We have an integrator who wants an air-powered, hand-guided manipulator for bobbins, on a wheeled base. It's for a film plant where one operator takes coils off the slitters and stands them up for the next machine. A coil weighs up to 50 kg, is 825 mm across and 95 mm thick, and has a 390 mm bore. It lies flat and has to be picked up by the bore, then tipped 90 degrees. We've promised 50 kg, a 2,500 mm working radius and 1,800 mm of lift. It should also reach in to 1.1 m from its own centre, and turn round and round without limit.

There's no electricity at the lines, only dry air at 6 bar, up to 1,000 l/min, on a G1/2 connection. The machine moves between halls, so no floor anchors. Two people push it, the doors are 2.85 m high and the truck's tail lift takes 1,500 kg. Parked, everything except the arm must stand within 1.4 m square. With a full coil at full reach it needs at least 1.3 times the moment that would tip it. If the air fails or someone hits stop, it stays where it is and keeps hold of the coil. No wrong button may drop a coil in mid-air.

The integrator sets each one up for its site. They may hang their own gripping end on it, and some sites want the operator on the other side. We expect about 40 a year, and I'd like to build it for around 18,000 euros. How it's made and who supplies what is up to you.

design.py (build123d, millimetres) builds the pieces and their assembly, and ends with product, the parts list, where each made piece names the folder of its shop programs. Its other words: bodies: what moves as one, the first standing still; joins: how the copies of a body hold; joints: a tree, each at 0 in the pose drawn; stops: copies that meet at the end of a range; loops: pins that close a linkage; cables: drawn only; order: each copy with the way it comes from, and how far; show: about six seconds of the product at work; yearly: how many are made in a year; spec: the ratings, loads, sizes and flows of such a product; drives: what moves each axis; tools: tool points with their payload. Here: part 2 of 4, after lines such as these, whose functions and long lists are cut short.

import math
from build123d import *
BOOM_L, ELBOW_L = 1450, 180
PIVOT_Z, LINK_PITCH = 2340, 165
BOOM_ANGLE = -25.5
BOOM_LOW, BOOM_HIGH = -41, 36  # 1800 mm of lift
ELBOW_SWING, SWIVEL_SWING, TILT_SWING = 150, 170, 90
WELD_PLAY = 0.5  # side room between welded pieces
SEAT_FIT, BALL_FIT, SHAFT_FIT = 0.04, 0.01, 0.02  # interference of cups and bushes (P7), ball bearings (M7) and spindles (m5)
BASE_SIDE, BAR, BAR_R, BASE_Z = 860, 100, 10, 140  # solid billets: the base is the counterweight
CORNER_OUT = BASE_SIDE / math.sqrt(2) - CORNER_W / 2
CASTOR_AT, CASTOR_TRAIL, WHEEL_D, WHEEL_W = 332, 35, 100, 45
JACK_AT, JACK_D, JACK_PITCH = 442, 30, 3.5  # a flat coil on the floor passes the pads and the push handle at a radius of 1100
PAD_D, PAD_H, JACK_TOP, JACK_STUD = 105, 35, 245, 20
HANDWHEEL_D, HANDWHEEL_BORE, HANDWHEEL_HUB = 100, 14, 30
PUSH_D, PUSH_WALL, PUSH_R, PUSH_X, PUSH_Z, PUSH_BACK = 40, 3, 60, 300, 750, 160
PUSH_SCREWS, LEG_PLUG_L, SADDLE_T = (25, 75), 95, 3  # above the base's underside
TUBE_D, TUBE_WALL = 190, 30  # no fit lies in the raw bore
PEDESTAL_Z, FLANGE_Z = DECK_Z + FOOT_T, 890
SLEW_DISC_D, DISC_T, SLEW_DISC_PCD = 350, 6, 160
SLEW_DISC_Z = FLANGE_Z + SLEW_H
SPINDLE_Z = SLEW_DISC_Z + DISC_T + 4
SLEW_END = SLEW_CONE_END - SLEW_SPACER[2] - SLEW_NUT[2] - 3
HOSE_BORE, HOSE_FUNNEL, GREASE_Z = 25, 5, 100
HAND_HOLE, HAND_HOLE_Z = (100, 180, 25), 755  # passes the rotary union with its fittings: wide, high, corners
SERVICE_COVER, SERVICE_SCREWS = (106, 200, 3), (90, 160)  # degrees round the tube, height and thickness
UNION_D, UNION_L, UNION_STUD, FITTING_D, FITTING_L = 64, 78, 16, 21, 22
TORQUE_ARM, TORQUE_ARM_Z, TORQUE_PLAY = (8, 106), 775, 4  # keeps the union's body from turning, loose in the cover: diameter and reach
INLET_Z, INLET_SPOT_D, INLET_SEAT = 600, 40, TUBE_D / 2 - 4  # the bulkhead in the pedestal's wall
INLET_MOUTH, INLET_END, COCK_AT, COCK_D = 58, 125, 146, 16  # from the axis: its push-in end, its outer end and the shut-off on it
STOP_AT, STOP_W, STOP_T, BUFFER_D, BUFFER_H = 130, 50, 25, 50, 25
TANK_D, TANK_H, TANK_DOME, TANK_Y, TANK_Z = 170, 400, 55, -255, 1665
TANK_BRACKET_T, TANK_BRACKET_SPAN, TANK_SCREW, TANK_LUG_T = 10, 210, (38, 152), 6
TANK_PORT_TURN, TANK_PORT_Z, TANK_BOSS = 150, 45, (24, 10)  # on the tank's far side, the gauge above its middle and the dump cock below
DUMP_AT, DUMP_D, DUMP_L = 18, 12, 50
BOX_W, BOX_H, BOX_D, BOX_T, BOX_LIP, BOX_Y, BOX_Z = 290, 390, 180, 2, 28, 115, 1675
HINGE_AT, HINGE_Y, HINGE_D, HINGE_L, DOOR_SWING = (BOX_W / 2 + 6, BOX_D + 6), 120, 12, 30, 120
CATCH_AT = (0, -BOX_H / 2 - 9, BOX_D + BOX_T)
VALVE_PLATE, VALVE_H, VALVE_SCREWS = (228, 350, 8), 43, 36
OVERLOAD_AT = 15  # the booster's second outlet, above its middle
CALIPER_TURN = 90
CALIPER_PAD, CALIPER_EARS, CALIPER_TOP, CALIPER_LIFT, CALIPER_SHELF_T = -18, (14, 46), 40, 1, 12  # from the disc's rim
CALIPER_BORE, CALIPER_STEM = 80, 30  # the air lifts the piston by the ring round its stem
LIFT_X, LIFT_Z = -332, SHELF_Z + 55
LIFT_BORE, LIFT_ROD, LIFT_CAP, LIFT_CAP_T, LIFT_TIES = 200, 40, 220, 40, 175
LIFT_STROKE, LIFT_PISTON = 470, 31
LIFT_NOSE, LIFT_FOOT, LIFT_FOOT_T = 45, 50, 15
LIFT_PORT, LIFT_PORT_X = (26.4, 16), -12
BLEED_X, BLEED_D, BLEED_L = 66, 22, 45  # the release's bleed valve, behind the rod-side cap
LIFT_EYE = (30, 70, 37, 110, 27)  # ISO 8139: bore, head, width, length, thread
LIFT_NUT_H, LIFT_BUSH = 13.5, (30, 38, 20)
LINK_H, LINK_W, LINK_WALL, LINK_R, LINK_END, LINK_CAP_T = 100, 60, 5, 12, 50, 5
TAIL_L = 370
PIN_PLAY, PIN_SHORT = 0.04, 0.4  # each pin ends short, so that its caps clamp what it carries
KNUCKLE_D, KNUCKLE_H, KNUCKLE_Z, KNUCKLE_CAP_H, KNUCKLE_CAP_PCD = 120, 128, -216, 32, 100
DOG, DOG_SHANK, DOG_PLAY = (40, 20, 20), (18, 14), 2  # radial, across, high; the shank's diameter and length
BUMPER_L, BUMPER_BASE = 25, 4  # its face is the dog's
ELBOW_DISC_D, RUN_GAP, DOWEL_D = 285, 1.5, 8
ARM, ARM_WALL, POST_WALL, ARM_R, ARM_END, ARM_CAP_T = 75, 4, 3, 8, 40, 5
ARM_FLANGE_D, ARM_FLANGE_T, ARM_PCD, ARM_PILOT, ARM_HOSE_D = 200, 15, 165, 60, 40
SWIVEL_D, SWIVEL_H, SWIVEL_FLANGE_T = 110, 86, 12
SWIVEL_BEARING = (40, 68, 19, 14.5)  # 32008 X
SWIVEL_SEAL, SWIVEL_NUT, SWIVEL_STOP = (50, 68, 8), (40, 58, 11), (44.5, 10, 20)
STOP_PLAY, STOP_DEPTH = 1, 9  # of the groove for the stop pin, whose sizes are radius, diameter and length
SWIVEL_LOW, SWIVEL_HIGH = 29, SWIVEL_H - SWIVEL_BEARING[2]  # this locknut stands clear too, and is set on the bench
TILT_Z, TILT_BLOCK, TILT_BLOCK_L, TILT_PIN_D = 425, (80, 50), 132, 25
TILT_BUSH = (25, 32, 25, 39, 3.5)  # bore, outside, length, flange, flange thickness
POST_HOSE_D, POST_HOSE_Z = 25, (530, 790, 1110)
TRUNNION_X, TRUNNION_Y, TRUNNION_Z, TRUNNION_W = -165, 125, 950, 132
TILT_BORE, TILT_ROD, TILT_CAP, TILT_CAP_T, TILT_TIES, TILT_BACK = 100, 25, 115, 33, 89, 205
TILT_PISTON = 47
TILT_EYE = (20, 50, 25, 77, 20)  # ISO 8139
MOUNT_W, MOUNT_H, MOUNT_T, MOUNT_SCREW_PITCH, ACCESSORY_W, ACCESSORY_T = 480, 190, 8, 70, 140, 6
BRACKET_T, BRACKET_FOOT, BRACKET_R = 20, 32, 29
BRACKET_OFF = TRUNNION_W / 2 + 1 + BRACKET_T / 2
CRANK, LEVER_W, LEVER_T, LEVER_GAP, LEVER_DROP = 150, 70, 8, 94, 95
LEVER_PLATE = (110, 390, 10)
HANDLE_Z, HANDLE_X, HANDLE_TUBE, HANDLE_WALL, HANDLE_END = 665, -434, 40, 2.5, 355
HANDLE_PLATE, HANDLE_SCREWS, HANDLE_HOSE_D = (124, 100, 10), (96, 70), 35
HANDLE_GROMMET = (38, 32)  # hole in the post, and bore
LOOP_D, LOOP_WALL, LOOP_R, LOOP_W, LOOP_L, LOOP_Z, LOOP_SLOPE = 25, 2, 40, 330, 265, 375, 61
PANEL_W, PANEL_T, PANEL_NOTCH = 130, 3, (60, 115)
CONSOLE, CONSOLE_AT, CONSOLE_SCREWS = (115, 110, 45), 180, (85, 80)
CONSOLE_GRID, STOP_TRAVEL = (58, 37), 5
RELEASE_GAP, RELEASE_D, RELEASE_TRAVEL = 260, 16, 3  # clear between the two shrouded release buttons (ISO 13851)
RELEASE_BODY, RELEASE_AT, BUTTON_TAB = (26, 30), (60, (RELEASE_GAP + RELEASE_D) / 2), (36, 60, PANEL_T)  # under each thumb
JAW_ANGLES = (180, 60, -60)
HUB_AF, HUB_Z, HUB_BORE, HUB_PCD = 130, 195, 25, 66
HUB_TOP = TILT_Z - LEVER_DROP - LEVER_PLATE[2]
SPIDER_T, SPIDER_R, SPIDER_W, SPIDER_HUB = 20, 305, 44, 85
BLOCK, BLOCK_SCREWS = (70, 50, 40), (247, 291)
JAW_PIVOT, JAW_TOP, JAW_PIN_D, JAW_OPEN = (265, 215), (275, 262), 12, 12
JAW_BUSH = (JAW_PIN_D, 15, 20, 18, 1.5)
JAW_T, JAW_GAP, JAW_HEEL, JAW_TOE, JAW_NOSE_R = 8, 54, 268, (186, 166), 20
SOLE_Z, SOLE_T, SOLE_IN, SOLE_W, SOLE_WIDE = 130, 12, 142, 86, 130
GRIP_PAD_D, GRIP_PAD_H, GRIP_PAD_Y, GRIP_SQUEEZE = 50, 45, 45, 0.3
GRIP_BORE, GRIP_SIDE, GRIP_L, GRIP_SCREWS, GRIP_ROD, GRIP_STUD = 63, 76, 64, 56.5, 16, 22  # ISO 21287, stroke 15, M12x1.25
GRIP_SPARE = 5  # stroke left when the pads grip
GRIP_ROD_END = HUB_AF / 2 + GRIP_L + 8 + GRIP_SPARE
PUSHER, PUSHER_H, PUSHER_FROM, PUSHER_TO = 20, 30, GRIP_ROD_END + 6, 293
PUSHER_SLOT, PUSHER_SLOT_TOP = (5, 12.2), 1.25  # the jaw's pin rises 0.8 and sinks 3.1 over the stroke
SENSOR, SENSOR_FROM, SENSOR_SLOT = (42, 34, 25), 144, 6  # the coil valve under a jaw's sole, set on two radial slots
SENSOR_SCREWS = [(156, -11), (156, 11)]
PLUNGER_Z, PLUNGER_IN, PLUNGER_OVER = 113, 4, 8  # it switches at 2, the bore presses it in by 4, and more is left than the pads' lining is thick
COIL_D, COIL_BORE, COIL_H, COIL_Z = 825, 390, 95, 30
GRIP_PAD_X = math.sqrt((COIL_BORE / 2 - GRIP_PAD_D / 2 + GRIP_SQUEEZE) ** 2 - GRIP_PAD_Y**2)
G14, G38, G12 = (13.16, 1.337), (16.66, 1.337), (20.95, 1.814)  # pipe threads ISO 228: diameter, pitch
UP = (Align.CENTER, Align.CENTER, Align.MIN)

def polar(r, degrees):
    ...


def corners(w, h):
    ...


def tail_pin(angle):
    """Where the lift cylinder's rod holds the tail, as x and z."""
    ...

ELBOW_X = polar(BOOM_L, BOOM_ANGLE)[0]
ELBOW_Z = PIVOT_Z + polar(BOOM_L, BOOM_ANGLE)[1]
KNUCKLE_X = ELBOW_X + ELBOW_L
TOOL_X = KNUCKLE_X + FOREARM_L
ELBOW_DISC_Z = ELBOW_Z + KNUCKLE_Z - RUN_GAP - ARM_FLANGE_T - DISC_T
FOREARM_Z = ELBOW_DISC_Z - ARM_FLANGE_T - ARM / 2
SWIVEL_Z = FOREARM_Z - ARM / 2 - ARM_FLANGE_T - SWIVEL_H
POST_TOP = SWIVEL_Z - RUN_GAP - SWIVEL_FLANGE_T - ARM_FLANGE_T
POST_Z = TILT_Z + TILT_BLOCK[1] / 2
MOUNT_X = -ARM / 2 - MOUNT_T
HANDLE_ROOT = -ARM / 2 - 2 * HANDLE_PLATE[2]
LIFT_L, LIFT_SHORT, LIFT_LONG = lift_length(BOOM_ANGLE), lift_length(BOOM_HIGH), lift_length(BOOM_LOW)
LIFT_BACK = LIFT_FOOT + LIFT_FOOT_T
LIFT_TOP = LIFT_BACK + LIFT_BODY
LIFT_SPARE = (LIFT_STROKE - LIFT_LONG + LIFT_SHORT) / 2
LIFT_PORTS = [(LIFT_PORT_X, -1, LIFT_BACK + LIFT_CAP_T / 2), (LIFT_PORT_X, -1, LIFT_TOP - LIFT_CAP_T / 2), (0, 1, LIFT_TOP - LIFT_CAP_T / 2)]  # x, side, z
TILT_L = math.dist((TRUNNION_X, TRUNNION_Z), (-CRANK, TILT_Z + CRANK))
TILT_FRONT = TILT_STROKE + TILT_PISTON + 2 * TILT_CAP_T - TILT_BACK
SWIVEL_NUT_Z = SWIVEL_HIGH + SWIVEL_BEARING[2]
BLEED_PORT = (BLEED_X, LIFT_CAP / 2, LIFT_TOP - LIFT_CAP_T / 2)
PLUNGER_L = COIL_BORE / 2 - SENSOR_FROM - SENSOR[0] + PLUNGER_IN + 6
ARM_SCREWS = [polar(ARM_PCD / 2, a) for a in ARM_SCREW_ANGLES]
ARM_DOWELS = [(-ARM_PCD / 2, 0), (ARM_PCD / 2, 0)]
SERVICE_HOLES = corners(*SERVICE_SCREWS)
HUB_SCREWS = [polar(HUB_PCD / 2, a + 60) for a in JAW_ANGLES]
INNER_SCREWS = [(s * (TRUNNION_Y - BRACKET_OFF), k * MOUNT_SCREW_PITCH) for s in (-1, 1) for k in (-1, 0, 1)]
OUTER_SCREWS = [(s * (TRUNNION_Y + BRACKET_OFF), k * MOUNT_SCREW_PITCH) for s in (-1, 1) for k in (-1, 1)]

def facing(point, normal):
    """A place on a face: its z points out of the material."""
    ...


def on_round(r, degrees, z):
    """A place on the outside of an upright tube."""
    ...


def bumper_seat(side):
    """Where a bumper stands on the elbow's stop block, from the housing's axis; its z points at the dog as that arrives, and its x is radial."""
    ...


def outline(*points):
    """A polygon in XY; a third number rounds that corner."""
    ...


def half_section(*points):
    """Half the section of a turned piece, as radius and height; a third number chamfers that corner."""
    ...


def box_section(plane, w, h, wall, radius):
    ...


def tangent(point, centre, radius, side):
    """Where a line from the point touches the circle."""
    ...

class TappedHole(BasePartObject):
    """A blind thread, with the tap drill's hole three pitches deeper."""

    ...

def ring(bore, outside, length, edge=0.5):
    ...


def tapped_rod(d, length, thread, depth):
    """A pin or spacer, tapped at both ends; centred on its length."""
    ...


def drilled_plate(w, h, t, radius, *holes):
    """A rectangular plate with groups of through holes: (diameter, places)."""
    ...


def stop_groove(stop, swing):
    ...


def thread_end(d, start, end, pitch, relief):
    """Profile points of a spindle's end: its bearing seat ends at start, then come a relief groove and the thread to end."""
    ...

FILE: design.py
def make_swivel_housing():
    with BuildPart() as housing:
        seat, under = (SWIVEL_BEARING[1] - SEAT_FIT) / 2, SWIVEL_H - SWIVEL_FLANGE_T
        revolve(half_section((seat, 0, 1), (SWIVEL_D / 2, 0, 1), (SWIVEL_D / 2, under, 2), (ARM_FLANGE_D / 2, under, 1), (ARM_FLANGE_D / 2, SWIVEL_H, 1),
                             (seat, SWIVEL_H, 1), (seat, SWIVEL_HIGH), (60 / 2, SWIVEL_HIGH), (60 / 2, SWIVEL_LOW), (seat, SWIVEL_LOW)))
        extrude(stop_groove(SWIVEL_STOP, SWIVEL_SWING), STOP_DEPTH, dir=(0, 0, 1), mode=Mode.SUBTRACT)
        with Locations(*ARM_SCREWS):
            Hole(10 / 2)
        with Locations(*ARM_DOWELS):
            Hole(DOWEL_D / 2)
    return housing.part


def make_swivel_spindle():
    """One piece, like the elbow's. z = 0 is the housing's lower face; M40x1.5 for the locknut"""
    with BuildPart() as spindle:
        d, face, land = SWIVEL_BEARING[0], -RUN_GAP - SWIVEL_FLANGE_T, SWIVEL_LOW - SWIVEL_BEARING[2]
        top = SWIVEL_NUT_Z + SWIVEL_NUT[2] + 2
        revolve(half_section((HOSE_BORE / 2, face - 8, 1), (ARM_PILOT / 2 - 0.3, face - 8, 1), (ARM_PILOT / 2 - 0.3, face), (ARM_FLANGE_D / 2, face, 1),
                             (ARM_FLANGE_D / 2, -RUN_GAP, 1), (SWIVEL_SEAL[0] / 2, -RUN_GAP), (SWIVEL_SEAL[0] / 2, land, 1), ((d + SHAFT_FIT) / 2, land),
                             *thread_end(d, SWIVEL_NUT_Z - 2, top, 1.5, 3), (HOSE_BORE / 2, top, 1)))
        with Locations(*ARM_SCREWS):
            Hole(10 / 2)
        with Locations(*ARM_DOWELS):
            Hole(DOWEL_D / 2)
        with Locations((SWIVEL_STOP[0], 0)):
            Hole(SWIVEL_STOP[1] / 2)
    return spindle.part


def make_post_tube():
    with BuildPart() as tube:
        extrude(box_section(Plane.XY, ARM, ARM, POST_WALL, ARM_R), POST_TOP - POST_Z)
        with Locations(*[facing((-ARM / 2, 0, z - POST_Z), (-1, 0, 0)) for z in POST_HOSE_Z]):
            Hole(POST_HOSE_D / 2, 2 * POST_WALL)
        with Locations(facing((-ARM / 2, 0, HANDLE_Z - POST_Z), (-1, 0, 0))):
            Hole(HANDLE_GROMMET[0] / 2, 2 * POST_WALL)
    return tube.part


def make_tilt_block():
    with BuildPart() as block:
        with BuildSketch():
            RectangleRounded(*TILT_BLOCK, 5)
        extrude(amount=TILT_BLOCK_L / 2, both=True)
        Hole(TILT_BUSH[1] / 2)
    return block.part


def make_tilt_pin():
    return tapped_rod(TILT_PIN_D - PIN_PLAY, 2 * (TRUNNION_Y + LEVER_GAP / 2 + LEVER_T) - PIN_SHORT, 10, 20)


def make_tilt_mount():
    return drilled_plate(MOUNT_W, MOUNT_H, MOUNT_T, 10, (11, INNER_SCREWS + OUTER_SCREWS))


def make_accessory_plate():
    """Its holes also let a key through to the inner brackets' screws."""
    return drilled_plate(ACCESSORY_W, MOUNT_H, ACCESSORY_T, 10, (13.5, INNER_SCREWS))


def make_trunnion_bracket():
    """The trunnion is at the origin, the foot toward +x."""
    with BuildPart() as bracket:
        foot = MOUNT_X - TRUNNION_X
        neck, half = foot - BRACKET_FOOT, MOUNT_H / 2
        with BuildSketch():
            add(outline((0, -BRACKET_R), (neck, -50, 10), (neck, -half, 5), (foot, -half), (foot, half), (neck, half, 5), (neck, 50, 10), (0, BRACKET_R)))
            Circle(BRACKET_R)
        extrude(amount=BRACKET_T, dir=(0, 0, 1))
        Hole(TILT_BUSH[1] / 2)
        with Locations(*[facing((foot, k * MOUNT_SCREW_PITCH, BRACKET_T / 2), (1, 0, 0)) for k in (-1, 0, 1)]):
            TappedHole(10, 21)
    return bracket.part


# ======== Operator's handle
def make_handle_pad():
    return drilled_plate(*HANDLE_PLATE, 8, (10, corners(*HANDLE_SCREWS)), (HANDLE_GROMMET[0] + 6, [(0, 0)]))


def make_spare_pad():
    """Takes the handle on the post's other side."""
    return drilled_plate(*HANDLE_PLATE, 8, (10, corners(*HANDLE_SCREWS)))


def make_handle_plate():
    return drilled_plate(*HANDLE_PLATE, 8, (11, corners(*HANDLE_SCREWS)), (HANDLE_HOSE_D, [(0, 0)]))


def handle_tube(length):
    """Mitred through the origin, square at x = length."""
    with BuildPart() as tube:
        extrude(box_section(Plane.YZ.offset(-HANDLE_TUBE), HANDLE_TUBE, HANDLE_TUBE, HANDLE_WALL, 2 * HANDLE_WALL), length + HANDLE_TUBE)
        split(bisect_by=Plane((0, 0, 0), z_dir=(1, 1, 0)), keep=Keep.TOP)
    return tube.part


def make_handle_arm():
    return handle_tube(HANDLE_ROOT - HANDLE_X)


def make_handle_drop():
    return handle_tube(HANDLE_Z - HANDLE_END)


def make_handle_loop():
    """x runs down the slope from the top bar, whose ends meet the drop tube."""
    with BuildPart() as loop:
        half, end = LOOP_W / 2, HANDLE_TUBE / 2
        with BuildLine() as path:
            FilletPolyline((0, end), (0, half), (LOOP_L, half), (LOOP_L, -half), (0, -half), (0, -end), radius=LOOP_R)
        with BuildSketch(Plane((0, end, 0), z_dir=(0, 1, 0))):
            Circle(LOOP_D / 2)
            Circle(LOOP_D / 2 - LOOP_WALL, mode=Mode.SUBTRACT)
        sweep(path=path.wire())
    return loop.part


def make_handle_panel():
    with BuildPart() as panel:
        top, foot, half, notch = LOOP_D / 2, LOOP_L - LOOP_D / 2, PANEL_W / 2, PANEL_NOTCH[0] / 2
        extrude(outline((top, -half), (foot, -half), (foot, half), (top, half), (top, notch), (PANEL_NOTCH[1], notch, 10),
                        (PANEL_NOTCH[1], -notch, 10), (top, -notch)), PANEL_T, dir=(0, 0, 1))
        with Locations(*[(CONSOLE_AT + x, y) for x, y in corners(*CONSOLE_SCREWS)]):
            Hole(6.6 / 2)
    return panel.part


def make_button_tab():
    """Welded under each side of the handle's loop; carries a release valve"""
    return drilled_plate(*BUTTON_TAB, 6, (6.6, [(0, 0)]))


# ======== Gripper
def make_tilt_lever():
    """The tilt pin is at the origin."""
    with BuildPart() as lever:
        half = LEVER_W / 2
        knee, side = half * math.tan(math.radians(22.5)), half / math.sqrt(2)
        with BuildSketch():
            add(outline((-half, -LEVER_DROP), (half, -LEVER_DROP), (half, knee, half), (side - CRANK, CRANK + side), (-side - CRANK, CRANK - side), (-half, -knee, 10)))
            with Locations((-CRANK, CRANK)):
                Circle(half)
        extrude(amount=LEVER_T, dir=(0, 0, 1))
        for d, k in ((TILT_PIN_D, 0), (12, 0.5), (TILT_EYE[0], 1)):
            with Locations((-k * CRANK, k * CRANK)):
                Hole(d / 2)
    return lever.part


def make_lever_plate():
    with BuildPart() as plate:
        with BuildSketch():
            RectangleRounded(*LEVER_PLATE[:2], 10)
            Circle(HUB_AF / 2 + 12)
        extrude(amount=LEVER_PLATE[2])
        Hole(HUB_BORE / 2)
        with Locations(*HUB_SCREWS):
            Hole(13.5 / 2)
    return plate.part


def make_eye_ring():
    return ring(TILT_EYE[0] + 0.5, 28, (LEVER_GAP - TILT_EYE[2]) / 2 - WELD_PLAY)


def make_gripper_hub():
    with BuildPart() as hub:
        height = HUB_TOP - HUB_Z
        with BuildSketch():
            RegularPolygon(HUB_AF / 2, 6, major_radius=False, rotation=30)
        extrude(amount=height)
        Hole(HUB_BORE / 2)
        with Locations(*[facing((x, y, z), (0, 0, z - height / 2)) for x, y in HUB_SCREWS for z in (0, height)]):
            TappedHole(12, 29)
        with Locations(*[Rot(0, 0, a) * facing((HUB_AF / 2, y, JAW_TOP[1] - HUB_Z + z), (1, 0, 0)) for a in JAW_ANGLES for y, z in corners(GRIP_SCREWS, GRIP_SCREWS)]):
            TappedHole(6, 15)
    return hub.part


def make_spider():
    with BuildPart() as spider:
        with BuildSketch():
            Circle(SPIDER_HUB)
            for a in JAW_ANGLES:
                add(outline((0, -1.5 * SPIDER_W), (JAW_TOE[0] - 20, -SPIDER_W / 2), (SPIDER_R, -SPIDER_W / 2, 5), (SPIDER_R, SPIDER_W / 2, 5),
                            (JAW_TOE[0] - 20, SPIDER_W / 2), (0, 1.5 * SPIDER_W)), rotation=a)
        extrude(amount=SPIDER_T, dir=(0, 0, 1))
        Hole(HUB_BORE / 2)
        with Locations(*HUB_SCREWS):
            Hole(13.5 / 2)
        with Locations(*[polar(r, a) for a in JAW_ANGLES for r in BLOCK_SCREWS]):
            Hole(11 / 2)
    return spider.part


def make_pivot_block():
    """x is the radius; z = 0 lies on the spider."""
    with BuildPart() as block:
        with Locations((SPIDER_R, 0, 0)):
            Box(*BLOCK, align=(Align.MAX, Align.CENTER, Align.MIN))
        with Locations(facing((JAW_PIVOT[0], 0, JAW_PIVOT[1] - HUB_Z), (0, 1, 0))):
            Hole(JAW_BUSH[1] / 2)
        with Locations(*[facing((r, 0, 0), (0, 0, -1)) for r in BLOCK_SCREWS]):
            TappedHole(10, 18)
    return block.part


def make_jaw_plate():
    """x is the radius, y the height above the floor."""
    with BuildPart() as plate:
        heel, toe = (JAW_HEEL, SOLE_Z + SOLE_T), (JAW_TOE[0] + 6, SOLE_Z + SOLE_T)
        back, front = tangent(heel, JAW_TOP, JAW_NOSE_R, 1), tangent(JAW_TOE, JAW_TOP, JAW_NOSE_R, -1)
        with BuildSketch():
            with BuildLine():
                Polyline(front, JAW_TOE, toe, heel, back)
                ThreePointArc(back, (JAW_TOP[0], JAW_TOP[1] + JAW_NOSE_R), front)
            make_face()
        extrude(amount=JAW_T, dir=(0, 0, 1))
        with Locations(JAW_PIVOT, JAW_TOP):
            Hole(JAW_PIN_D / 2)
    return plate.part


def make_jaw_sole():
    with BuildPart() as sole:
        side = [(JAW_HEEL + 6, SOLE_W / 2, 6), (JAW_TOE[0] + 25, SOLE_W / 2), (JAW_TOE[0] - 5, SOLE_WIDE / 2, 10), (SOLE_IN, SOLE_WIDE / 2, 15)]
        extrude(outline(*side, *[(x, -y, *r) for x, y, *r in reversed(side)]), SOLE_T, dir=(0, 0, 1))
        with Locations((GRIP_PAD_X, -GRIP_PAD_Y), (GRIP_PAD_X, GRIP_PAD_Y)):
            Hole(10 / 2)
        with Locations(*SENSOR_SCREWS):
            Hole(5 / 2)  # any jaw takes the coil valve
    return sole.part


def make_jaw_pusher():
    """x is the radius; the slot lets the jaw's top pin follow its arc."""
    with BuildPart() as pusher:
        with Locations((PUSHER_FROM, 0, 0)):
            Box(PUSHER_TO - PUSHER_FROM, PUSHER_H, PUSHER, align=(Align.MIN, Align.CENTER, Align.CENTER))
        with BuildSketch():
            with Locations((JAW_TOP[0], PUSHER_SLOT_TOP - PUSHER_SLOT[0] / 2)):
                SlotCenterToCenter(*PUSHER_SLOT, rotation=90)
        extrude(amount=PUSHER, both=True, mode=Mode.SUBTRACT)
        with Locations(facing((PUSHER_FROM, 0, 0), (-1, 0, 0))):
            TappedHole(12, 20, 1.25)
    return pusher.part


# ======== Bought parts, modelled simply
def hexagon(across, z, height):
    with BuildPart() as prism:
        with BuildSketch(Plane.XY.offset(z)):
            RegularPolygon(across / 2, 6, major_radius=False)
        extrude(amount=height)
    return prism.part


def cap_screw(d, length):
    """ISO 4762."""
    head, key = {5: (8.5, 4), 6: (10, 5), 8: (13, 6), 10: (16, 8), 12: (18, 10), 16: (24, 14)}[d]
    socket = hexagon(key, 0.45 * d, d)
    with BuildPart() as screw:
        revolve(half_section((0, -length), (d / 2, -length, 0.6), (d / 2, 0), (head / 2, 0), (head / 2, d, d / 12), (0, d)))
        add(socket, mode=Mode.SUBTRACT)
    return screw.part


def sunk_screw(d, length):
    """ISO 10642."""
    socket = hexagon({6: 4, 8: 5, 10: 6}[d], -0.44 * d, d)
    with BuildPart() as screw:
        revolve(half_section((0, -length), (d / 2, -length, d / 10), (d / 2, -0.62 * d), (1.12 * d, 0), (0, 0)))
        add(socket, mode=Mode.SUBTRACT)
    return screw.part


def button_screw(d, length):
    """ISO 7380."""
    head, key = 1.75 * d, 2 * d / 3
    socket = hexagon(key, 0.22 * d, d)
    with BuildPart() as screw:
        revolve(half_section((0, -length), (d / 2, -length, 0.6), (d / 2, 0), (head / 2, 0), (head / 2, 0.08 * d), (0.45 * head, 0.22 * d), (0.2 * head, 0.55 * d), (0, 0.55 * d)))
        add(socket, mode=Mode.SUBTRACT)
    return screw.part


def shoulder_screw(d, length, thread, stud, head, height):
    """ISO 7379."""
    socket = hexagon(d / 2, height / 2, height)
    with BuildPart() as screw:
        revolve(half_section((0, -length - stud), (thread / 2, -length - stud, 1), (thread / 2, -length), (d / 2 - 0.015, -length), (d / 2 - 0.015, 0), (head / 2, 0), (head / 2, height, 1), (0, height)))
        add(socket, mode=Mode.SUBTRACT)
    return screw.part


def nut(d, across, height, collar=0):
    """With a collar, it has a nylon insert."""
    blank = hexagon(across, 0, height)
    with BuildPart() as piece:
        add(blank)
        if collar:
            with Locations((0, 0, height)):
                Cone(0.47 * across, 0.4 * across, collar, align=UP)
        Hole(d / 2)
    return piece.part


def dowel(d, length):
    with BuildPart() as pin:
        revolve(half_section((0, 0), (d / 2, 0, d / 10), (d / 2, length, d / 10), (0, length)))
    return pin.part


def make_hinge_pin():
    """The half of a weld-on hinge that lies on the box's side; its pin stands up along y."""
    with BuildPart() as half:
        with BuildSketch(Plane.XZ):
            Circle(HINGE_D / 2)
            with Locations((-HINGE_D / 2, 0)):
                Rectangle(3, 30, align=(Align.MIN, Align.MAX))
        extrude(amount=HINGE_L)
        with Locations(facing((0, 0, 0), (0, 1, 0))):
            Cylinder(3, 20, align=UP)
    return half.part


def make_hinge_cap():
    """The half that lies on the door."""
    with BuildPart() as half:
        with BuildSketch(Plane.XZ):
            Circle(HINGE_D / 2)
            with Locations((0, BOX_D + BOX_T - HINGE_AT[1])):
                Rectangle(30, 3, align=(Align.MAX, Align.MIN))
        extrude(amount=-HINGE_L)
        with Locations(facing((0, 0, 0), (0, -1, 0))):
            Hole(3.05, 21)
    return half.part


def make_catch_block():
    """Welded under the box; z = 0 is level with the door's face."""
    with BuildPart() as block:
        with Locations((0, -1, 0)):
            Box(24, 16, 26, align=(Align.CENTER, Align.CENTER, Align.MAX))
        with Locations((0, 8, -4)):
            Box(24, 2, 22, align=(Align.CENTER, Align.CENTER, Align.MAX))
        revolve(half_section((0, 0), (3.05, 0), (3.05, -10), (5.05, -10), (5.05, -14.1), (0, -14.1)), mode=Mode.SUBTRACT)
    return block.part


def make_catch_wing():
    with BuildPart() as wing:
        with BuildSketch():
            with Locations((0, 11)):
                SlotCenterToCenter(22, 14, rotation=90)
        extrude(amount=4)
        with Locations((0, 11, 4)):
            Box(4, 30, 12, align=UP)
        revolve(half_section((0, 0), (3, 0), (3, -10.05), (5, -10.05), (5, -14), (0, -14)))
    return wing.part


def locknut(d, outside, height):
    with BuildPart() as piece:
        revolve(half_section((d / 2, 0), (outside / 2, 0, (outside - d) / 5), (outside / 2, height, 1), (d / 2, height)))
        with PolarLocations(outside / 2, 4):
            Box(6, 7, 3 * height, mode=Mode.SUBTRACT)
    return piece.part


def ball_inner(d, outside, width):
    with BuildPart() as piece:
        r = (d + 0.34 * (outside - d)) / 2
        revolve(half_section((d / 2, 0, 0.8), (r, 0), (r, 0.3 * width), (r - 2, width / 2), (r, 0.7 * width), (r, width), (d / 2, width, 0.8)))
    return piece.part


def ball_outer(d, outside, width):
    """The outer ring, with its balls and seals."""
    with BuildPart() as piece:
        r, land = (d + 0.34 * (outside - d)) / 2 + 0.05, (outside - 0.3 * (outside - d)) / 2
        revolve(half_section((r, 0.5), (land, 0.5), (land, 0), (outside / 2, 0, 0.8), (outside / 2, width, 0.8), (land, width), (land, width - 0.5),
                             (r, width - 0.5), (r, 0.7 * width), (r - 2, width / 2), (r, 0.3 * width)))
    return piece.part


def taper_cone(d, outside, width, cup):
    """The inner ring with its rollers; z = 0 is level with the cup's back."""
    with BuildPart() as piece:
        revolve(half_section((d / 2, 0), (0.425 * outside - 0.03, 0), (0.47 * outside - 0.03, cup), (0.47 * outside - 0.03, width - 3), (0.41 * outside, width), (d / 2, width, 1)))
    return piece.part


def taper_cup(d, outside, width, cup):
    with BuildPart() as piece:
        revolve(half_section((0.425 * outside, 0), (outside / 2, 0, 1), (outside / 2, cup), (0.47 * outside, cup)))
    return piece.part


def lip_seal(d, outside, width):
    """DIN 3760 A; its closed side is at z = 0."""
    with BuildPart() as seal:
        revolve(half_section((d / 2 + 1, 0), (outside / 2, 0), (outside / 2, width, 0.5), (outside / 2 - 2, width), (outside / 2 - 2, 2),
                             (d / 2 + 3, 2), (d / 2 + 3, width - 1), (d / 2 + 1, width - 1), (d / 2 - 0.2, width - 3)))
    return seal.part


def bush(d, outside, length):
    return ring(d + 0.05, outside + SEAT_FIT, length, 0.3)


def flanged_bush(d, outside, length, flange, t):
    """The flange stands on z = 0."""
    with BuildPart() as piece:
        r = (outside + SEAT_FIT) / 2
        revolve(half_section((d / 2 + 0.025, t - length), (r, t - length, 0.5), (r, 0), (flange / 2, 0), (flange / 2, t), (d / 2 + 0.025, t, 0.5)))
    return piece.part


def circlip(groove, t, width):
    """DIN 472, as it lies in its groove."""
    with BuildPart() as clip:
        with BuildSketch():
            Circle(groove / 2)
            Circle(groove / 2 - width, mode=Mode.SUBTRACT)
            Rectangle(groove, groove / 5, align=(Align.MIN, Align.CENTER), mode=Mode.SUBTRACT)
        extrude(amount=t)
        with Locations(*[polar(groove / 2 - width + 2, a) for a in (-19, 19)]):
            Hole(2.5 / 2)
    return clip.part


def buffer(d, height):
    """A polyurethane cylinder on z = 0, with an M10 stud below."""
    with BuildPart() as piece:
        revolve(half_section((0, -12), (5, -12, 0.6), (5, 0), (d / 2, 0), (d / 2, height, 3), (0, height)))
    return piece.part


def make_elbow_bumper():
    """A polyurethane block on a steel base, with a deep seat for its screw; it stands on z = 0."""
    with BuildPart() as bumper:
        Box(DOG[0], DOG[2], BUMPER_L, align=UP)
        with Locations((0, 0, BUMPER_L)):
            CounterBoreHole(5.5 / 2, 9.5 / 2, BUMPER_L - BUMPER_BASE)
    return bumper.part


def grommet(hole, bore, wall):
    """Its groove takes the wall, from z = 0."""
    with BuildPart() as piece:
        r, lip = hole / 2, hole / 2 + 1.5
        revolve(half_section((bore / 2, -2.5, 1), (lip, -2.5, 1.5), (lip, 0), (r, 0), (r, wall), (lip, wall), (lip, wall + 2.5, 1.5), (bore / 2, wall + 2.5, 1)))
    return piece.part


def make_edge_bush():
    """Lines the open end of the handle's tube, where the hoses come out; its ribs are left off"""
    with BuildPart() as piece:
        inside = HANDLE_TUBE - 2 * HANDLE_WALL
        extrude(box_section(Plane.XY, inside + 0.04, inside + 0.04, 1.5, HANDLE_WALL), 10)
        extrude(box_section(Plane.XY.offset(-2), HANDLE_TUBE, HANDLE_TUBE, HANDLE_WALL + 1.48, 2 * HANDLE_WALL), 2)
    return piece.part


def make_saddle_washer():
    """The tube runs along y through the origin."""
    with BuildPart() as washer:
        Cylinder(11, PUSH_D / 2 + SADDLE_T, align=UP)
        Cylinder(PUSH_D / 2, PUSH_D, rotation=(90, 0, 0), mode=Mode.SUBTRACT)
        Hole(10.5 / 2)
    return washer.part


def make_castor_head():
    with BuildPart() as head:
        revolve(half_section((0, 103), (14, 103), (14, 106), (9, 106), (9, 116), (40, 116), (42, BASE_Z), (8, BASE_Z), (8, 120), (0, 120)))
    return head.part


def make_castor_fork():
    with BuildPart() as fork:
        with Locations((0, 0, 106.05)):
            Cylinder(40, 9.9, align=UP)
        Hole(9.05)
        for y in (-WHEEL_W / 2 - 1, WHEEL_W / 2 + 6):
            extrude(Plane.XZ.offset(-y) * outline((-28, 108), (28, 108), (CASTOR_TRAIL + 20, WHEEL_D / 2 - 16, 12), (CASTOR_TRAIL - 12, WHEEL_D / 2 - 16, 12)), 5, dir=(0, -1, 0))
        with Locations(facing((CASTOR_TRAIL, 0, WHEEL_D / 2), (0, 1, 0))):
            Cylinder(7.5, WHEEL_W + 22)
    return fork.part


def make_castor_wheel():
    with BuildPart() as wheel:
        Cylinder(WHEEL_D / 2, WHEEL_W)
        fillet(wheel.edges().filter_by(GeomType.CIRCLE), 12)
        Cylinder(16, WHEEL_W + 1.8)
        Hole(7.55)
    return wheel.part


def make_jack_pad():
    with BuildPart() as pad:
        revolve(half_section((0, 0), (PAD_D / 2, 0, 1), (PAD_D / 2, 10), (18, 20), (18, PAD_H), (8, PAD_H), (8, PAD_H - 21), (0, PAD_H - 21)))
    return pad.part


def make_handwheel():
    with BuildPart() as wheel:
        revolve(half_section((HANDWHEEL_BORE / 2, 0), (16, 0), (16, 20), (HANDWHEEL_D / 2 - 10, 24), (HANDWHEEL_D / 2 - 10, HANDWHEEL_HUB), (HANDWHEEL_BORE / 2, HANDWHEEL_HUB)))
        with Locations((0, 0, HANDWHEEL_HUB - 3)):
            Torus(HANDWHEEL_D / 2 - 9, 9)
        with Locations(facing((0, 0, 9), (1, 0, 0))):
            Hole(5 / 2)
    return wheel.part


def make_union_rotor():
    """z = 0 bears on the spindle's end; a port G3/8 lies in its tip."""
    flats = hexagon(36, -14, 12)
    with BuildPart() as rotor:
        revolve(half_section((0, UNION_STUD), (27 / 2, UNION_STUD, 1), (27 / 2, 0), (17.5, 0), (17.5, -14), (12, -14), (12, -30), (15, -30), (15, -36), (0, -36)))
        add(flats)
        Hole(6, UNION_L)
        with Locations((0, 0, UNION_STUD)):
            Hole(G38[0] / 2, 12)
    return rotor.part


def make_union_body():
    """It hangs on the rotor alone, with a port G3/8 below and its torque arm toward the cover."""
    with BuildPart() as body:
        revolve(half_section((12.05, -14.1), (UNION_D / 2, -14.1, 2), (UNION_D / 2, -UNION_L, 2), (6, -UNION_L), (6, -36.1), (15.1, -36.1), (15.1, -29.9), (12.05, -29.9)))
        with Locations((0, 0, -UNION_L)):
            Hole(G38[0] / 2, 12)
        with Locations(facing((0, TORQUE_ARM[1], TORQUE_ARM_Z - SPINDLE_Z - SLEW_END), (0, -1, 0))):
            Cylinder(TORQUE_ARM[0] / 2, TORQUE_ARM[1] - UNION_D / 2 + 2, align=UP)
    return body.part


def make_union_fitting():
    """Round, with its hexagon inside, so that it passes into the spindle's bore."""
    with BuildPart() as fitting:
        revolve(half_section((5, -9), (G38[0] / 2, -9, 1), (G38[0] / 2, 0), (FITTING_D / 2, 0), (FITTING_D / 2, FITTING_L, 2), (6, FITTING_L), (6, 4), (5, 4)))
    return fitting.part


def make_air_inlet():
    """A bulkhead, screwed into the pedestal's wall: G1/2 outside, and a push-in end inside. z runs out from the column's axis."""
    flats, wall = hexagon(32, INLET_SEAT, 14), TUBE_D / 2 - TUBE_WALL
    with BuildPart() as inlet:
        revolve(half_section((0, INLET_MOUTH), (FITTING_D / 2, INLET_MOUTH, 2), (FITTING_D / 2, wall + 2), (27 / 2, wall + 2, 1), (27 / 2, INLET_SEAT),
                             (G12[0] / 2, INLET_SEAT), (G12[0] / 2, INLET_END, 1), (0, INLET_END)))
        add(flats)
        Hole(6, INLET_END)
    return inlet.part


def make_shut_off_valve():
    """Screwed on the inlet, with the quick-coupling plug at its other end; x points up."""
    start, end = INLET_END - 13, COCK_AT + 20
    flats = hexagon(30, start, end - start)
    with BuildPart() as body:
        add(flats)
        revolve(half_section((0, end), (8, end), (8, end + 12), (6.5, end + 14), (8, end + 18), (7, end + 30), (0, end + 30)))
        Hole(5, end + 30)
        with Locations(facing((0, 0, start), (0, 0, -1))):
            Hole(G12[0] / 2, 14)
        with Locations(facing((-10, 0, COCK_AT), (1, 0, 0))):
            Cylinder(COCK_D / 2 + 0.02, 30, align=UP, mode=Mode.SUBTRACT)
    return body.part


def make_shut_off_lever():
    """Open; its eye takes a padlock."""
    with BuildPart() as lever:
        with Locations(facing((-10, 0, COCK_AT), (1, 0, 0))):
            Cylinder(COCK_D / 2, 30, align=UP)
        with BuildSketch(Plane.YZ.offset(20)):
            with Locations((0, COCK_AT + 25)):
                SlotCenterToCenter(50, COCK_D, rotation=90)
            with Locations((0, COCK_AT + 50)):
                Circle(3.5, mode=Mode.SUBTRACT)
        extrude(amount=5)
        Hole(5, COCK_AT + COCK_D)
    return lever.part


def make_grease_nipple():
    flats = hexagon(11, 0, 5)
    with BuildPart() as nipple:
        revolve(half_section((0, -7), (5, -7, 0.6), (5, 0), (2.5, 5), (2.5, 9), (3.3, 11), (2, 14), (0, 14)))
        add(flats)
    return nipple.part


def make_caliper():
    """Applied, as it is without air. The disc's rim is at x = 0 and its middle at z = 0; the cylinder stands on a neck."""
    with BuildPart() as body:
        with Locations((-38, 0, DISC_T)):
            Box(62, 112, CALIPER_TOP - DISC_T, align=(Align.MIN, Align.CENTER, Align.MIN))
        with Locations((-36, 0, -15)):
            Box(60, 60, 9, align=(Align.MIN, Align.CENTER, Align.MIN))
        with Locations((4, 0, -15)):
            Box(20, 60, 25, align=(Align.MIN, Align.CENTER, Align.MIN))
        with Locations((CALIPER_PAD, 0, -DISC_T)):
            Cylinder(15, DISC_T / 2, align=UP)
        with Locations((CALIPER_PAD, 0, CALIPER_TOP)):
            Cylinder(34, 20, align=UP)
        with Locations((CALIPER_PAD, 0, CALIPER_TOP + 20)):
            Cylinder(CALIPER_BORE / 2 + 3, 56, align=UP)
        with Locations((CALIPER_PAD, 0, 0)):
            Cylinder(CALIPER_STEM / 2 + 0.05, 70, align=UP, mode=Mode.SUBTRACT)
        with Locations((CALIPER_PAD, 0, 66)):
            Cylinder(CALIPER_BORE / 2, 24 + CALIPER_LIFT, align=UP, mode=Mode.SUBTRACT)
        with Locations(*[(CALIPER_EARS[0], s * CALIPER_EARS[1], CALIPER_TOP) for s in (-1, 1)]):
            TappedHole(8, 16)
    return body.part


def make_caliper_piston():
    with BuildPart() as piston:
        stem, r = CALIPER_STEM / 2, CALIPER_BORE / 2 - 0.05
        revolve(half_section((0, DISC_T / 2), (stem, DISC_T / 2), (stem, 76), (r, 76), (r, 90), (0, 90)))
    return piston.part


def tie_rod_cylinder(back, front, bore, rod, cap, cap_t, ties, tie_d, nose_d, nose):
    """Barrel, caps and tie rods along z; the piston runs between the caps."""
    with BuildPart() as barrel:
        for z in (back, front - cap_t):
            with BuildSketch(Plane.XY.offset(z)):
                RectangleRounded(cap, cap, cap / 16)
            extrude(amount=cap_t)
        with Locations((0, 0, back)):
            Cylinder(bore / 2 + bore / 36 + 1, front - back, align=UP)
            Cylinder(nose_d / 2, front - back + nose, align=UP)
            with GridLocations(ties, ties, 2, 2):
                Cylinder(tie_d / 2, front - back, align=UP)
        with Locations((0, 0, back + cap_t)):
            Cylinder(bore / 2, front - back - 2 * cap_t, align=UP, mode=Mode.SUBTRACT)
            Cylinder(rod / 2 + 0.05, front - back + nose, align=UP, mode=Mode.SUBTRACT)
    return barrel.part


def piston_rod(bore, rod, piston, thick, shoulder, thread, stud):
    with BuildPart() as piece:
        revolve(half_section((0, piston), (bore / 2 - 0.05, piston), (bore / 2 - 0.05, piston + thick), (rod / 2, piston + thick), (rod / 2, shoulder),
                             (thread / 2, shoulder), (thread / 2, shoulder + stud, 1), (0, shoulder + stud)))
    return piece.part


def make_lift_barrel():
    """z runs from the shelf's pin toward the tail."""
    plain = tie_rod_cylinder(LIFT_BACK, LIFT_TOP, LIFT_BORE, LIFT_ROD, LIFT_CAP, LIFT_CAP_T, LIFT_TIES, 16, 76, LIFT_NOSE)
    with BuildPart() as barrel:
        add(plain)
        with Locations(*[facing((x, y, LIFT_BACK), (0, 0, -1)) for x, y in corners(LIFT_TIES, LIFT_TIES)]):
            TappedHole(12, 24)
        with Locations(*[facing((x, side * LIFT_CAP / 2, z), (0, side, 0)) for x, side, z in LIFT_PORTS]):
            Hole(LIFT_PORT[0] / 2, LIFT_PORT[1])
        with Locations(*[facing((26, -LIFT_CAP / 2, z + 8 * up), (0, -1, 0)) for (_, _, z), up in zip(LIFT_PORTS, (1, -1))]):
            Hole(6, 8)  # cushion screws
        with Locations(facing(BLEED_PORT, (0, 1, 0))):
            Hole(G14[0] / 2, 12)
    return barrel.part

def make_lift_rod():
    piston = LIFT_BACK + LIFT_CAP_T + LIFT_SPARE + LIFT_L - LIFT_SHORT
    return piston_rod(LIFT_BORE, LIFT_ROD, piston, LIFT_PISTON, LIFT_L - LIFT_EYE[3] - LIFT_NUT_H, LIFT_EYE[4], 54)


def rod_eye(bore, head, width, length, thread):
    """The pin runs along y through the origin, the shank toward -z."""
    with BuildPart() as eye:
        revolve(half_section((thread / 2, -length), (0.85 * thread, -length, 1), (0.85 * thread, 0.55 * thread - length), (0.7 * thread, 0.7 * thread - length),
                             (0.7 * thread, -0.65 * head), (0.33 * width, -0.42 * head), (0, -0.42 * head), (0, 1.7 * thread - length), (thread / 2, 1.7 * thread - length)))
        with Locations(Rot(90, 0, 0)):
            Cylinder(head / 2, 0.7 * width)
            Cylinder(0.62 * bore, width)
            Hole(bore / 2 + 0.015)
    return eye.part


def port_valve(across, height, d, length, port=LIFT_PORT[0], stud=12):
    """Screwed into a port, G3/4 unless another is given: a hexagon, and a round body to that length."""
    flats = hexagon(across, 0, height)
    with BuildPart() as valve:
        revolve(half_section((0, -stud), (port / 2, -stud, 1), (port / 2, 0), (d / 2, 0), (d / 2, length, 2), (0, length)))
        add(flats)
    return valve.part


def make_silencer():
    return port_valve(30, 6, 26, 10)


def make_relief_valve():
    return port_valve(30, 10, 24, 32)


def make_lock_valve():
    return port_valve(36, 14, 34, 60)


def make_bleed_valve():
    return port_valve(24, 10, BLEED_D, BLEED_L, G14[0], 9)


def make_overload_valve():
    """The diaphragm's case stands over the hexagon, and the sealed spring dome on it."""
    stem = port_valve(24, 24, 22, 80, G12[0])
    with BuildPart() as valve:
        add(stem)
        with Locations((0, 0, 28)):
            Cylinder(24, 22, align=UP)
    return valve.part


def make_tank_gauge():
    stem = port_valve(14, 10, 12, 14, G14[0], 9)
    with BuildPart() as gauge:
        add(stem)
        with Locations((0, 0, 10)):
            Cylinder(20, 22, align=UP)
    return gauge.part


def make_dump_cock():
    """Shut, with a sintered silencer on its outlet; x points up."""
    stem = port_valve(20, 2 * DUMP_AT - 4, 16, DUMP_L, G14[0], 9)
    with BuildPart() as cock:
        add(stem)
        Hole(3, DUMP_L - 4)
        with Locations(facing((-7, 0, DUMP_AT), (1, 0, 0))):
            Cylinder(DUMP_D / 2 + 0.02, 20, align=UP, mode=Mode.SUBTRACT)
    return cock.part


def make_dump_lever():
    """Across the cock while it is shut; its eye takes a padlock."""
    with BuildPart() as lever:
        with Locations(facing((-7, 0, DUMP_AT), (1, 0, 0))):
            Cylinder(DUMP_D / 2, 22, align=UP)
        with BuildSketch(Plane.YZ.offset(15)):
            with Locations((-15, DUMP_AT)):
                SlotCenterToCenter(30, DUMP_D)
            with Locations((-30, DUMP_AT)):
                Circle(3.5, mode=Mode.SUBTRACT)
        extrude(amount=4)
        with Locations(facing((0, 0, DUMP_AT), (0, 1, 0))):
            Hole(3, DUMP_D)
    return lever.part


def make_tilt_barrel():
    """z runs from the trunnion toward the lever."""
    plain = tie_rod_cylinder(-TILT_BACK, TILT_FRONT, TILT_BORE, TILT_ROD, TILT_CAP, TILT_CAP_T, TILT_TIES, 10, 48, 30)
    tie_nut = hexagon(17, 0, 14)
    with BuildPart() as barrel:
        add(plain)
        with Locations(*[(x, y, z) for x, y in corners(TILT_TIES, TILT_TIES) for z in (-TILT_BACK - 14, TILT_FRONT)]):
            add(tie_nut)
    return barrel.part


def make_trunnion():
    with BuildPart() as block:
        with BuildSketch():
            RectangleRounded(TILT_CAP + 8, TRUNNION_W, 10)
        extrude(amount=26, both=True)
        with Locations(Rot(90, 0, 0)):
            Cylinder(TILT_BUSH[0] / 2, TRUNNION_W + 2 * BRACKET_T + 2)
            Cylinder(20, TRUNNION_W + 1.6)
        Hole(TILT_BORE / 2 + TILT_BORE / 36 + 1)
        with GridLocations(TILT_TIES, TILT_TIES, 2, 2):
            Hole(5)
    return block.part


def make_tilt_rod():
    return piston_rod(TILT_BORE, TILT_ROD, TILT_CAP_T - TILT_BACK, TILT_PISTON, TILT_L - TILT_EYE[3] - 10, TILT_EYE[4], 40)


def make_grip_barrel():
    """z is the radius."""
    with BuildPart() as barrel:
        with BuildSketch(Plane.XY.offset(HUB_AF / 2)):
            RectangleRounded(GRIP_SIDE, GRIP_SIDE, 5)
        extrude(amount=GRIP_L)
        with Locations(*[(x, y, HUB_AF / 2 + GRIP_L) for x, y in corners(GRIP_SCREWS, GRIP_SCREWS)]):
            CounterBoreHole(6.6 / 2, 10.5 / 2, 6)
        with Locations((0, 0, HUB_AF / 2 + 16)):
            Cylinder(GRIP_BORE / 2, 35, align=UP, mode=Mode.SUBTRACT)
            Cylinder(GRIP_ROD / 2 + 0.05, GRIP_L, align=UP, mode=Mode.SUBTRACT)
    return barrel.part


def make_grip_rod():
    return piston_rod(GRIP_BORE, GRIP_ROD, HUB_AF / 2 + 16 + GRIP_SPARE, 20, GRIP_ROD_END, 12, GRIP_STUD)


def make_tank():
    """7.5 litres, with two lugs and a G1/2 boss toward +y, and two G1/4 bosses for its gauge and dump cock."""
    with BuildPart() as tank:
        for d, mode in ((TANK_D, Mode.ADD), (TANK_D - 6, Mode.SUBTRACT)):
            with BuildSketch(Plane.XZ) as side:
                Rectangle(d / 2, TANK_H - TANK_D + d, align=(Align.MIN, Align.CENTER))
                fillet(side.vertices().group_by(Axis.X)[-1], TANK_DOME - (TANK_D - d) / 2)
            revolve(mode=mode)
            if mode == Mode.ADD:
                Cylinder(28, TANK_H + 6)
                with Locations(*[(0, 0, s * (TANK_H / 2 - TANK_DOME)) for s in (-1, 1)]):
                    Cylinder(TANK_D / 2 + 2.5, 6)  # the heads' seams
                with Locations(*[(0, TANK_D / 2 - 5, s * (TANK_BRACKET_SPAN + TANK_LUG_T) / 2) for s in (-1, 1)]):
                    Box(100, 74, TANK_LUG_T)
                with Locations(facing((0, TANK_D / 2, 0), (0, 1, 0))):
                    Cylinder(16, 24)
                with Locations(*TANK_PORTS):
                    Cylinder(TANK_BOSS[0] / 2, 2 * TANK_BOSS[1], align=(Align.CENTER, Align.CENTER, Align.MAX))
        with Locations(*[(s * TANK_SCREW[0], -TANK_Y - TANK_SCREW[1]) for s in (-1, 1)]):
            Hole(9 / 2)
        with Locations(facing((0, TANK_D / 2, 0), (0, 1, 0))):
            Hole(6, 20)
        with Locations(*TANK_PORTS):
            Hole(G14[0] / 2, 2 * TANK_BOSS[1])
    return tank.part


def valve(w, h, *rounds):
    """A valve body with two screw holes; rounds are its knob, bowl or gauge: (diameter, length, from where, which way)."""
    with BuildPart() as body:
        Box(w, h, VALVE_H, align=UP)
        for d, length, point, way in rounds:
            with Locations(facing(point, way)):
                Cylinder(d / 2, length, align=UP)
        with Locations((-VALVE_SCREWS / 2, 0, VALVE_H), (VALVE_SCREWS / 2, 0, VALVE_H)):
            Hole(6.6 / 2)
    return body.part


def make_filter_regulator():
    return valve(70, 40, (38, 65, (0, -20, 21), (0, -1, 0)), (30, 40, (0, 20, 21), (0, 1, 0)), (22, 25, (0, 0, VALVE_H), (0, 0, 1)))


def make_balance_regulator():
    return valve(50, 44, (36, 40, (0, 22, 21), (0, 1, 0)), (22, 25, (0, 0, VALVE_H), (0, 0, 1)))


def make_booster():
    plain = valve(70, 60, (40, 30, (0, -30, 21), (0, -1, 0)))
    with BuildPart() as booster:
        add(plain)
        with Locations((0, OVERLOAD_AT, VALVE_H)):
            Hole(G12[0] / 2, 15)
    return booster.part


def make_logic_block():
    return valve(56, 90, *[(20, 30, (0, y, VALVE_H), (0, 0, 1)) for y in (-30, 0, 30)])


def make_console():
    """Below, the selectors for grip, tilt and brakes; above, the load knob, its gauge and the stop."""
    x, y = CONSOLE_GRID[0] / 2, CONSOLE_GRID[1]
    with BuildPart() as console:
        with BuildSketch():
            RectangleRounded(*CONSOLE[:2], 8)
        extrude(amount=CONSOLE[2])
        with Locations(*[(x, k * y, CONSOLE[2]) for k in (-1, 0, 1)]):
            Cylinder(12, 5, align=UP)
            Box(22, 6, 16, align=UP)
        for k, d, height in ((-1, 28, 24), (0, 32, 8)):
            with Locations((-x, k * y, CONSOLE[2])):
                Cylinder(d / 2, height, align=UP)
        with Locations((-x, y, CONSOLE[2])):
            Hole(9.05, 12 + STOP_TRAVEL)
        with Locations(*[facing((x, y, 0), (0, 0, -1)) for x, y in corners(*CONSOLE_SCREWS)]):
            TappedHole(6, 12)
    return console.part


def make_stop_button():
    """A mushroom head, pulled out; z = 0 is the console's face."""
    with BuildPart() as button:
        revolve(half_section((0, -12), (9, -12), (9, 14), (18, 14), (18, 26, 5), (0, 26)))
    return button.part


def make_release_valve():
    """Its rim is the shroud, and stands 3 over the button."""
    d, top = RELEASE_BODY
    with BuildPart() as body:
        revolve(half_section((0, 0), (d / 2, 0), (d / 2, top, 0.5), (d / 2 - 2, top), (d / 2 - 2, top - 6 - RELEASE_TRAVEL), (0, top - 6 - RELEASE_TRAVEL)))
        with Locations((0, 0, top - 15)):
            Cylinder(3.05, 15, align=UP, mode=Mode.SUBTRACT)
            Cylinder(4.05, 1 + RELEASE_TRAVEL, align=UP, mode=Mode.SUBTRACT)
        with Locations(facing((0, 0, 0), (0, 0, -1))):
            Hole(6 / 2, 11)
    return body.part


def make_release_button():
    """Not pressed; z = 0 is the valve's rim."""
    with BuildPart() as button:
        collar = RELEASE_TRAVEL - 15
        revolve(half_section((0, collar), (4, collar), (4, collar + 1), (3, collar + 1), (3, -6), (RELEASE_D / 2, -6), (RELEASE_D / 2, -3, 1), (0, -3)))
    return button.part


def make_coil_valve():
    """x is the radius, z the height above the floor."""
    with BuildPart() as body:
        with Locations((SENSOR_FROM, 0, SOLE_Z)):
            Box(*SENSOR, align=(Align.MIN, Align.CENTER, Align.MAX))
        with BuildSketch(Plane.XY.offset(SOLE_Z)):
            with Locations(*SENSOR_SCREWS):
                SlotCenterToCenter(SENSOR_SLOT, 5.5)
        extrude(amount=-SENSOR[2], mode=Mode.SUBTRACT)
        with Locations(facing((COIL_BORE / 2 - PLUNGER_L - PLUNGER_OVER, 0, PLUNGER_Z), (1, 0, 0))):
            Cylinder(4.05, 3 + PLUNGER_IN + PLUNGER_OVER, align=UP, mode=Mode.SUBTRACT)
            Cylinder(3.05, SENSOR[0], align=UP, mode=Mode.SUBTRACT)
    return body.part


def make_coil_plunger():
    """As the bore presses it in; its ball tip is at z = 0."""
    with BuildPart() as plunger:
        revolve(half_section((0, -PLUNGER_L), (4, -PLUNGER_L), (4, 3 - PLUNGER_L), (3, 3 - PLUNGER_L), (3, 0), (0, 0)))
        fillet(plunger.edges().filter_by(GeomType.CIRCLE).sort_by(Axis.Z)[-1], 2.5)
    return plunger.part


def make_coil():
    return ring(COIL_BORE, COIL_D, COIL_H, 1)


# ======== Frames in which the pieces are placed
WORLD = Location()
SIDE = Rot(90, 0, 0)  # stands a plate up: its y points up, its z toward the front
FLIP = Rot(180, 0, 0)
CORNERS = [Rot(0, 0, 45 + 90 * k) for k in range(4)]
FEET = [(1, 1), (-1, 1), (-1, -1), (1, -1)]
CASTORS = [Pos(x * CASTOR_AT, y * CASTOR_AT) * Rot(0, 0, -90) for x, y in FEET]
JACKS = [Pos(x * JACK_AT, y * JACK_AT) for x, y in FEET]
OUTRIGGERS = [turn * Plane((CORNER_OUT, 0, BASE_Z + BAR / 2), x_dir=(0, 1, 0), z_dir=(1, 0, 0)).location for turn in CORNERS]
PUSH = Pos(0, (BASE_SIDE + PUSH_D) / 2, BASE_Z)
LEG_HOLES = [PUSH * Pos(s * PUSH_X, 0, z) * Rot(-90, 0, 0) for s in (-1, 1) for z in PUSH_SCREWS]
SERVICE_SEATS = [on_round(TUBE_D / 2 + SERVICE_COVER[2], 90 + a, HAND_HOLE_Z + z) for a, z in SERVICE_HOLES]
SLEW = Pos(0, 0, FLANGE_Z)
UNION = Pos(0, 0, SPINDLE_Z + SLEW_END)
UNION_PORTS = [UNION * Pos(0, 0, UNION_STUD), UNION * Pos(0, 0, -UNION_L) * FLIP]
TANK = Pos(0, TANK_Y, TANK_Z)
TANK_PORTS = [Plane((*polar(TANK_D / 2 + TANK_BOSS[1], TANK_PORT_TURN), s * TANK_PORT_Z), x_dir=(0, 0, 1), z_dir=(*polar(1, TANK_PORT_TURN), 0)).location for s in (1, -1)]  # in the tank's frame
GAUGE, DUMP = [TANK * port for port in TANK_PORTS]
INLET = Plane((0, 0, INLET_Z), x_dir=(0, 0, 1), z_dir=(0, 1, 0)).location
BOX = Plane((0, BOX_Y, BOX_Z), x_dir=(-1, 0, 0), z_dir=(0, 1, 0)).location
VALVES = BOX * Pos(0, 0, BOX_T + VALVE_PLATE[2])
HINGES = [BOX * Pos(HINGE_AT[0], s * HINGE_Y, HINGE_AT[1]) for s in (-1, 1)]
CATCH = BOX * Pos(*CATCH_AT)
UPPER = Pos(0, 0, PIVOT_Z) * SIDE * Rot(0, 0, BOOM_ANGLE)
LOWER = Pos(0, 0, -LINK_PITCH) * UPPER
BOSSES = [link * Pos(x, 0, 0) for x in (0, BOOM_L) for link in (UPPER, LOWER)]  # head upper, head lower, elbow upper, elbow lower
TAIL = UPPER * Pos(-TAIL_L, 0, 0)
STOPS = [Pos(0, 0, z) * Rot(0, -angle, 0) * Pos(STOP_AT, 0, side * (LINK_H / 2 + BUFFER_H)) * turn
         for z, angle, side, turn in ((PIVOT_Z - LINK_PITCH, BOOM_LOW, -1, Location()), (PIVOT_Z, BOOM_HIGH, 1, FLIP))]
LIFT = Pos(LIFT_X, 0, LIFT_Z) * Rot(0, math.degrees(math.asin((tail_pin(BOOM_ANGLE)[0] - LIFT_X) / LIFT_L)), 0)
PORTS = [LIFT * facing((x, side * LIFT_CAP / 2, z), (0, side, 0)) for x, side, z in LIFT_PORTS]
SHELF_PIN = Pos(LIFT_X, 0, LIFT_Z) * SIDE
ELBOW = Pos(ELBOW_X, 0, ELBOW_Z) * SIDE
KNUCKLE = Pos(KNUCKLE_X, 0, ELBOW_Z + KNUCKLE_Z)
BUMPERS = [KNUCKLE * bumper_seat(side) for side in (-1, 1)]
BRAKE_AXES = [Pos(0, 0, SLEW_DISC_Z + DISC_T / 2) * Rot(0, 0, CALIPER_TURN), Pos(KNUCKLE_X, 0, ELBOW_DISC_Z + DISC_T / 2) * Rot(0, 0, CALIPER_TURN)]
CALIPERS = [axis * Pos(d / 2, 0, 0) for axis, d in zip(BRAKE_AXES, (SLEW_DISC_D, ELBOW_DISC_D))]
FOREARM = Pos(KNUCKLE_X, 0, FOREARM_Z)
SWIVEL = Pos(TOOL_X, 0, SWIVEL_Z)
TOOL = Pos(TOOL_X, 0, 0)
TILT = TOOL * Pos(0, 0, TILT_Z) * SIDE
TILTERS = [TOOL * Pos(TRUNNION_X, s * TRUNNION_Y, TRUNNION_Z) * Rot(0, 180 - math.degrees(math.asin((-CRANK - TRUNNION_X) / TILT_L)), 0) for s in (-1, 1)]
BRACKETS = [TOOL * Pos(TRUNNION_X, s * (TRUNNION_Y + k * BRACKET_OFF) + BRACKET_T / 2, TRUNNION_Z) * SIDE for k in (-1, 1) for s in (-1, 1)]
EYES = [TOOL * Pos(-CRANK, s * TRUNNION_Y, TILT_Z + CRANK) * facing((0, 0, 0), (0, s, 0)) for s in (-1, 1)]
HANDLE = TOOL * Pos(HANDLE_X, 0, HANDLE_Z)
LOOP = TOOL * Pos(HANDLE_X, 0, LOOP_Z) * Rot(0, 0, 180) * Rot(0, LOOP_SLOPE, 0)
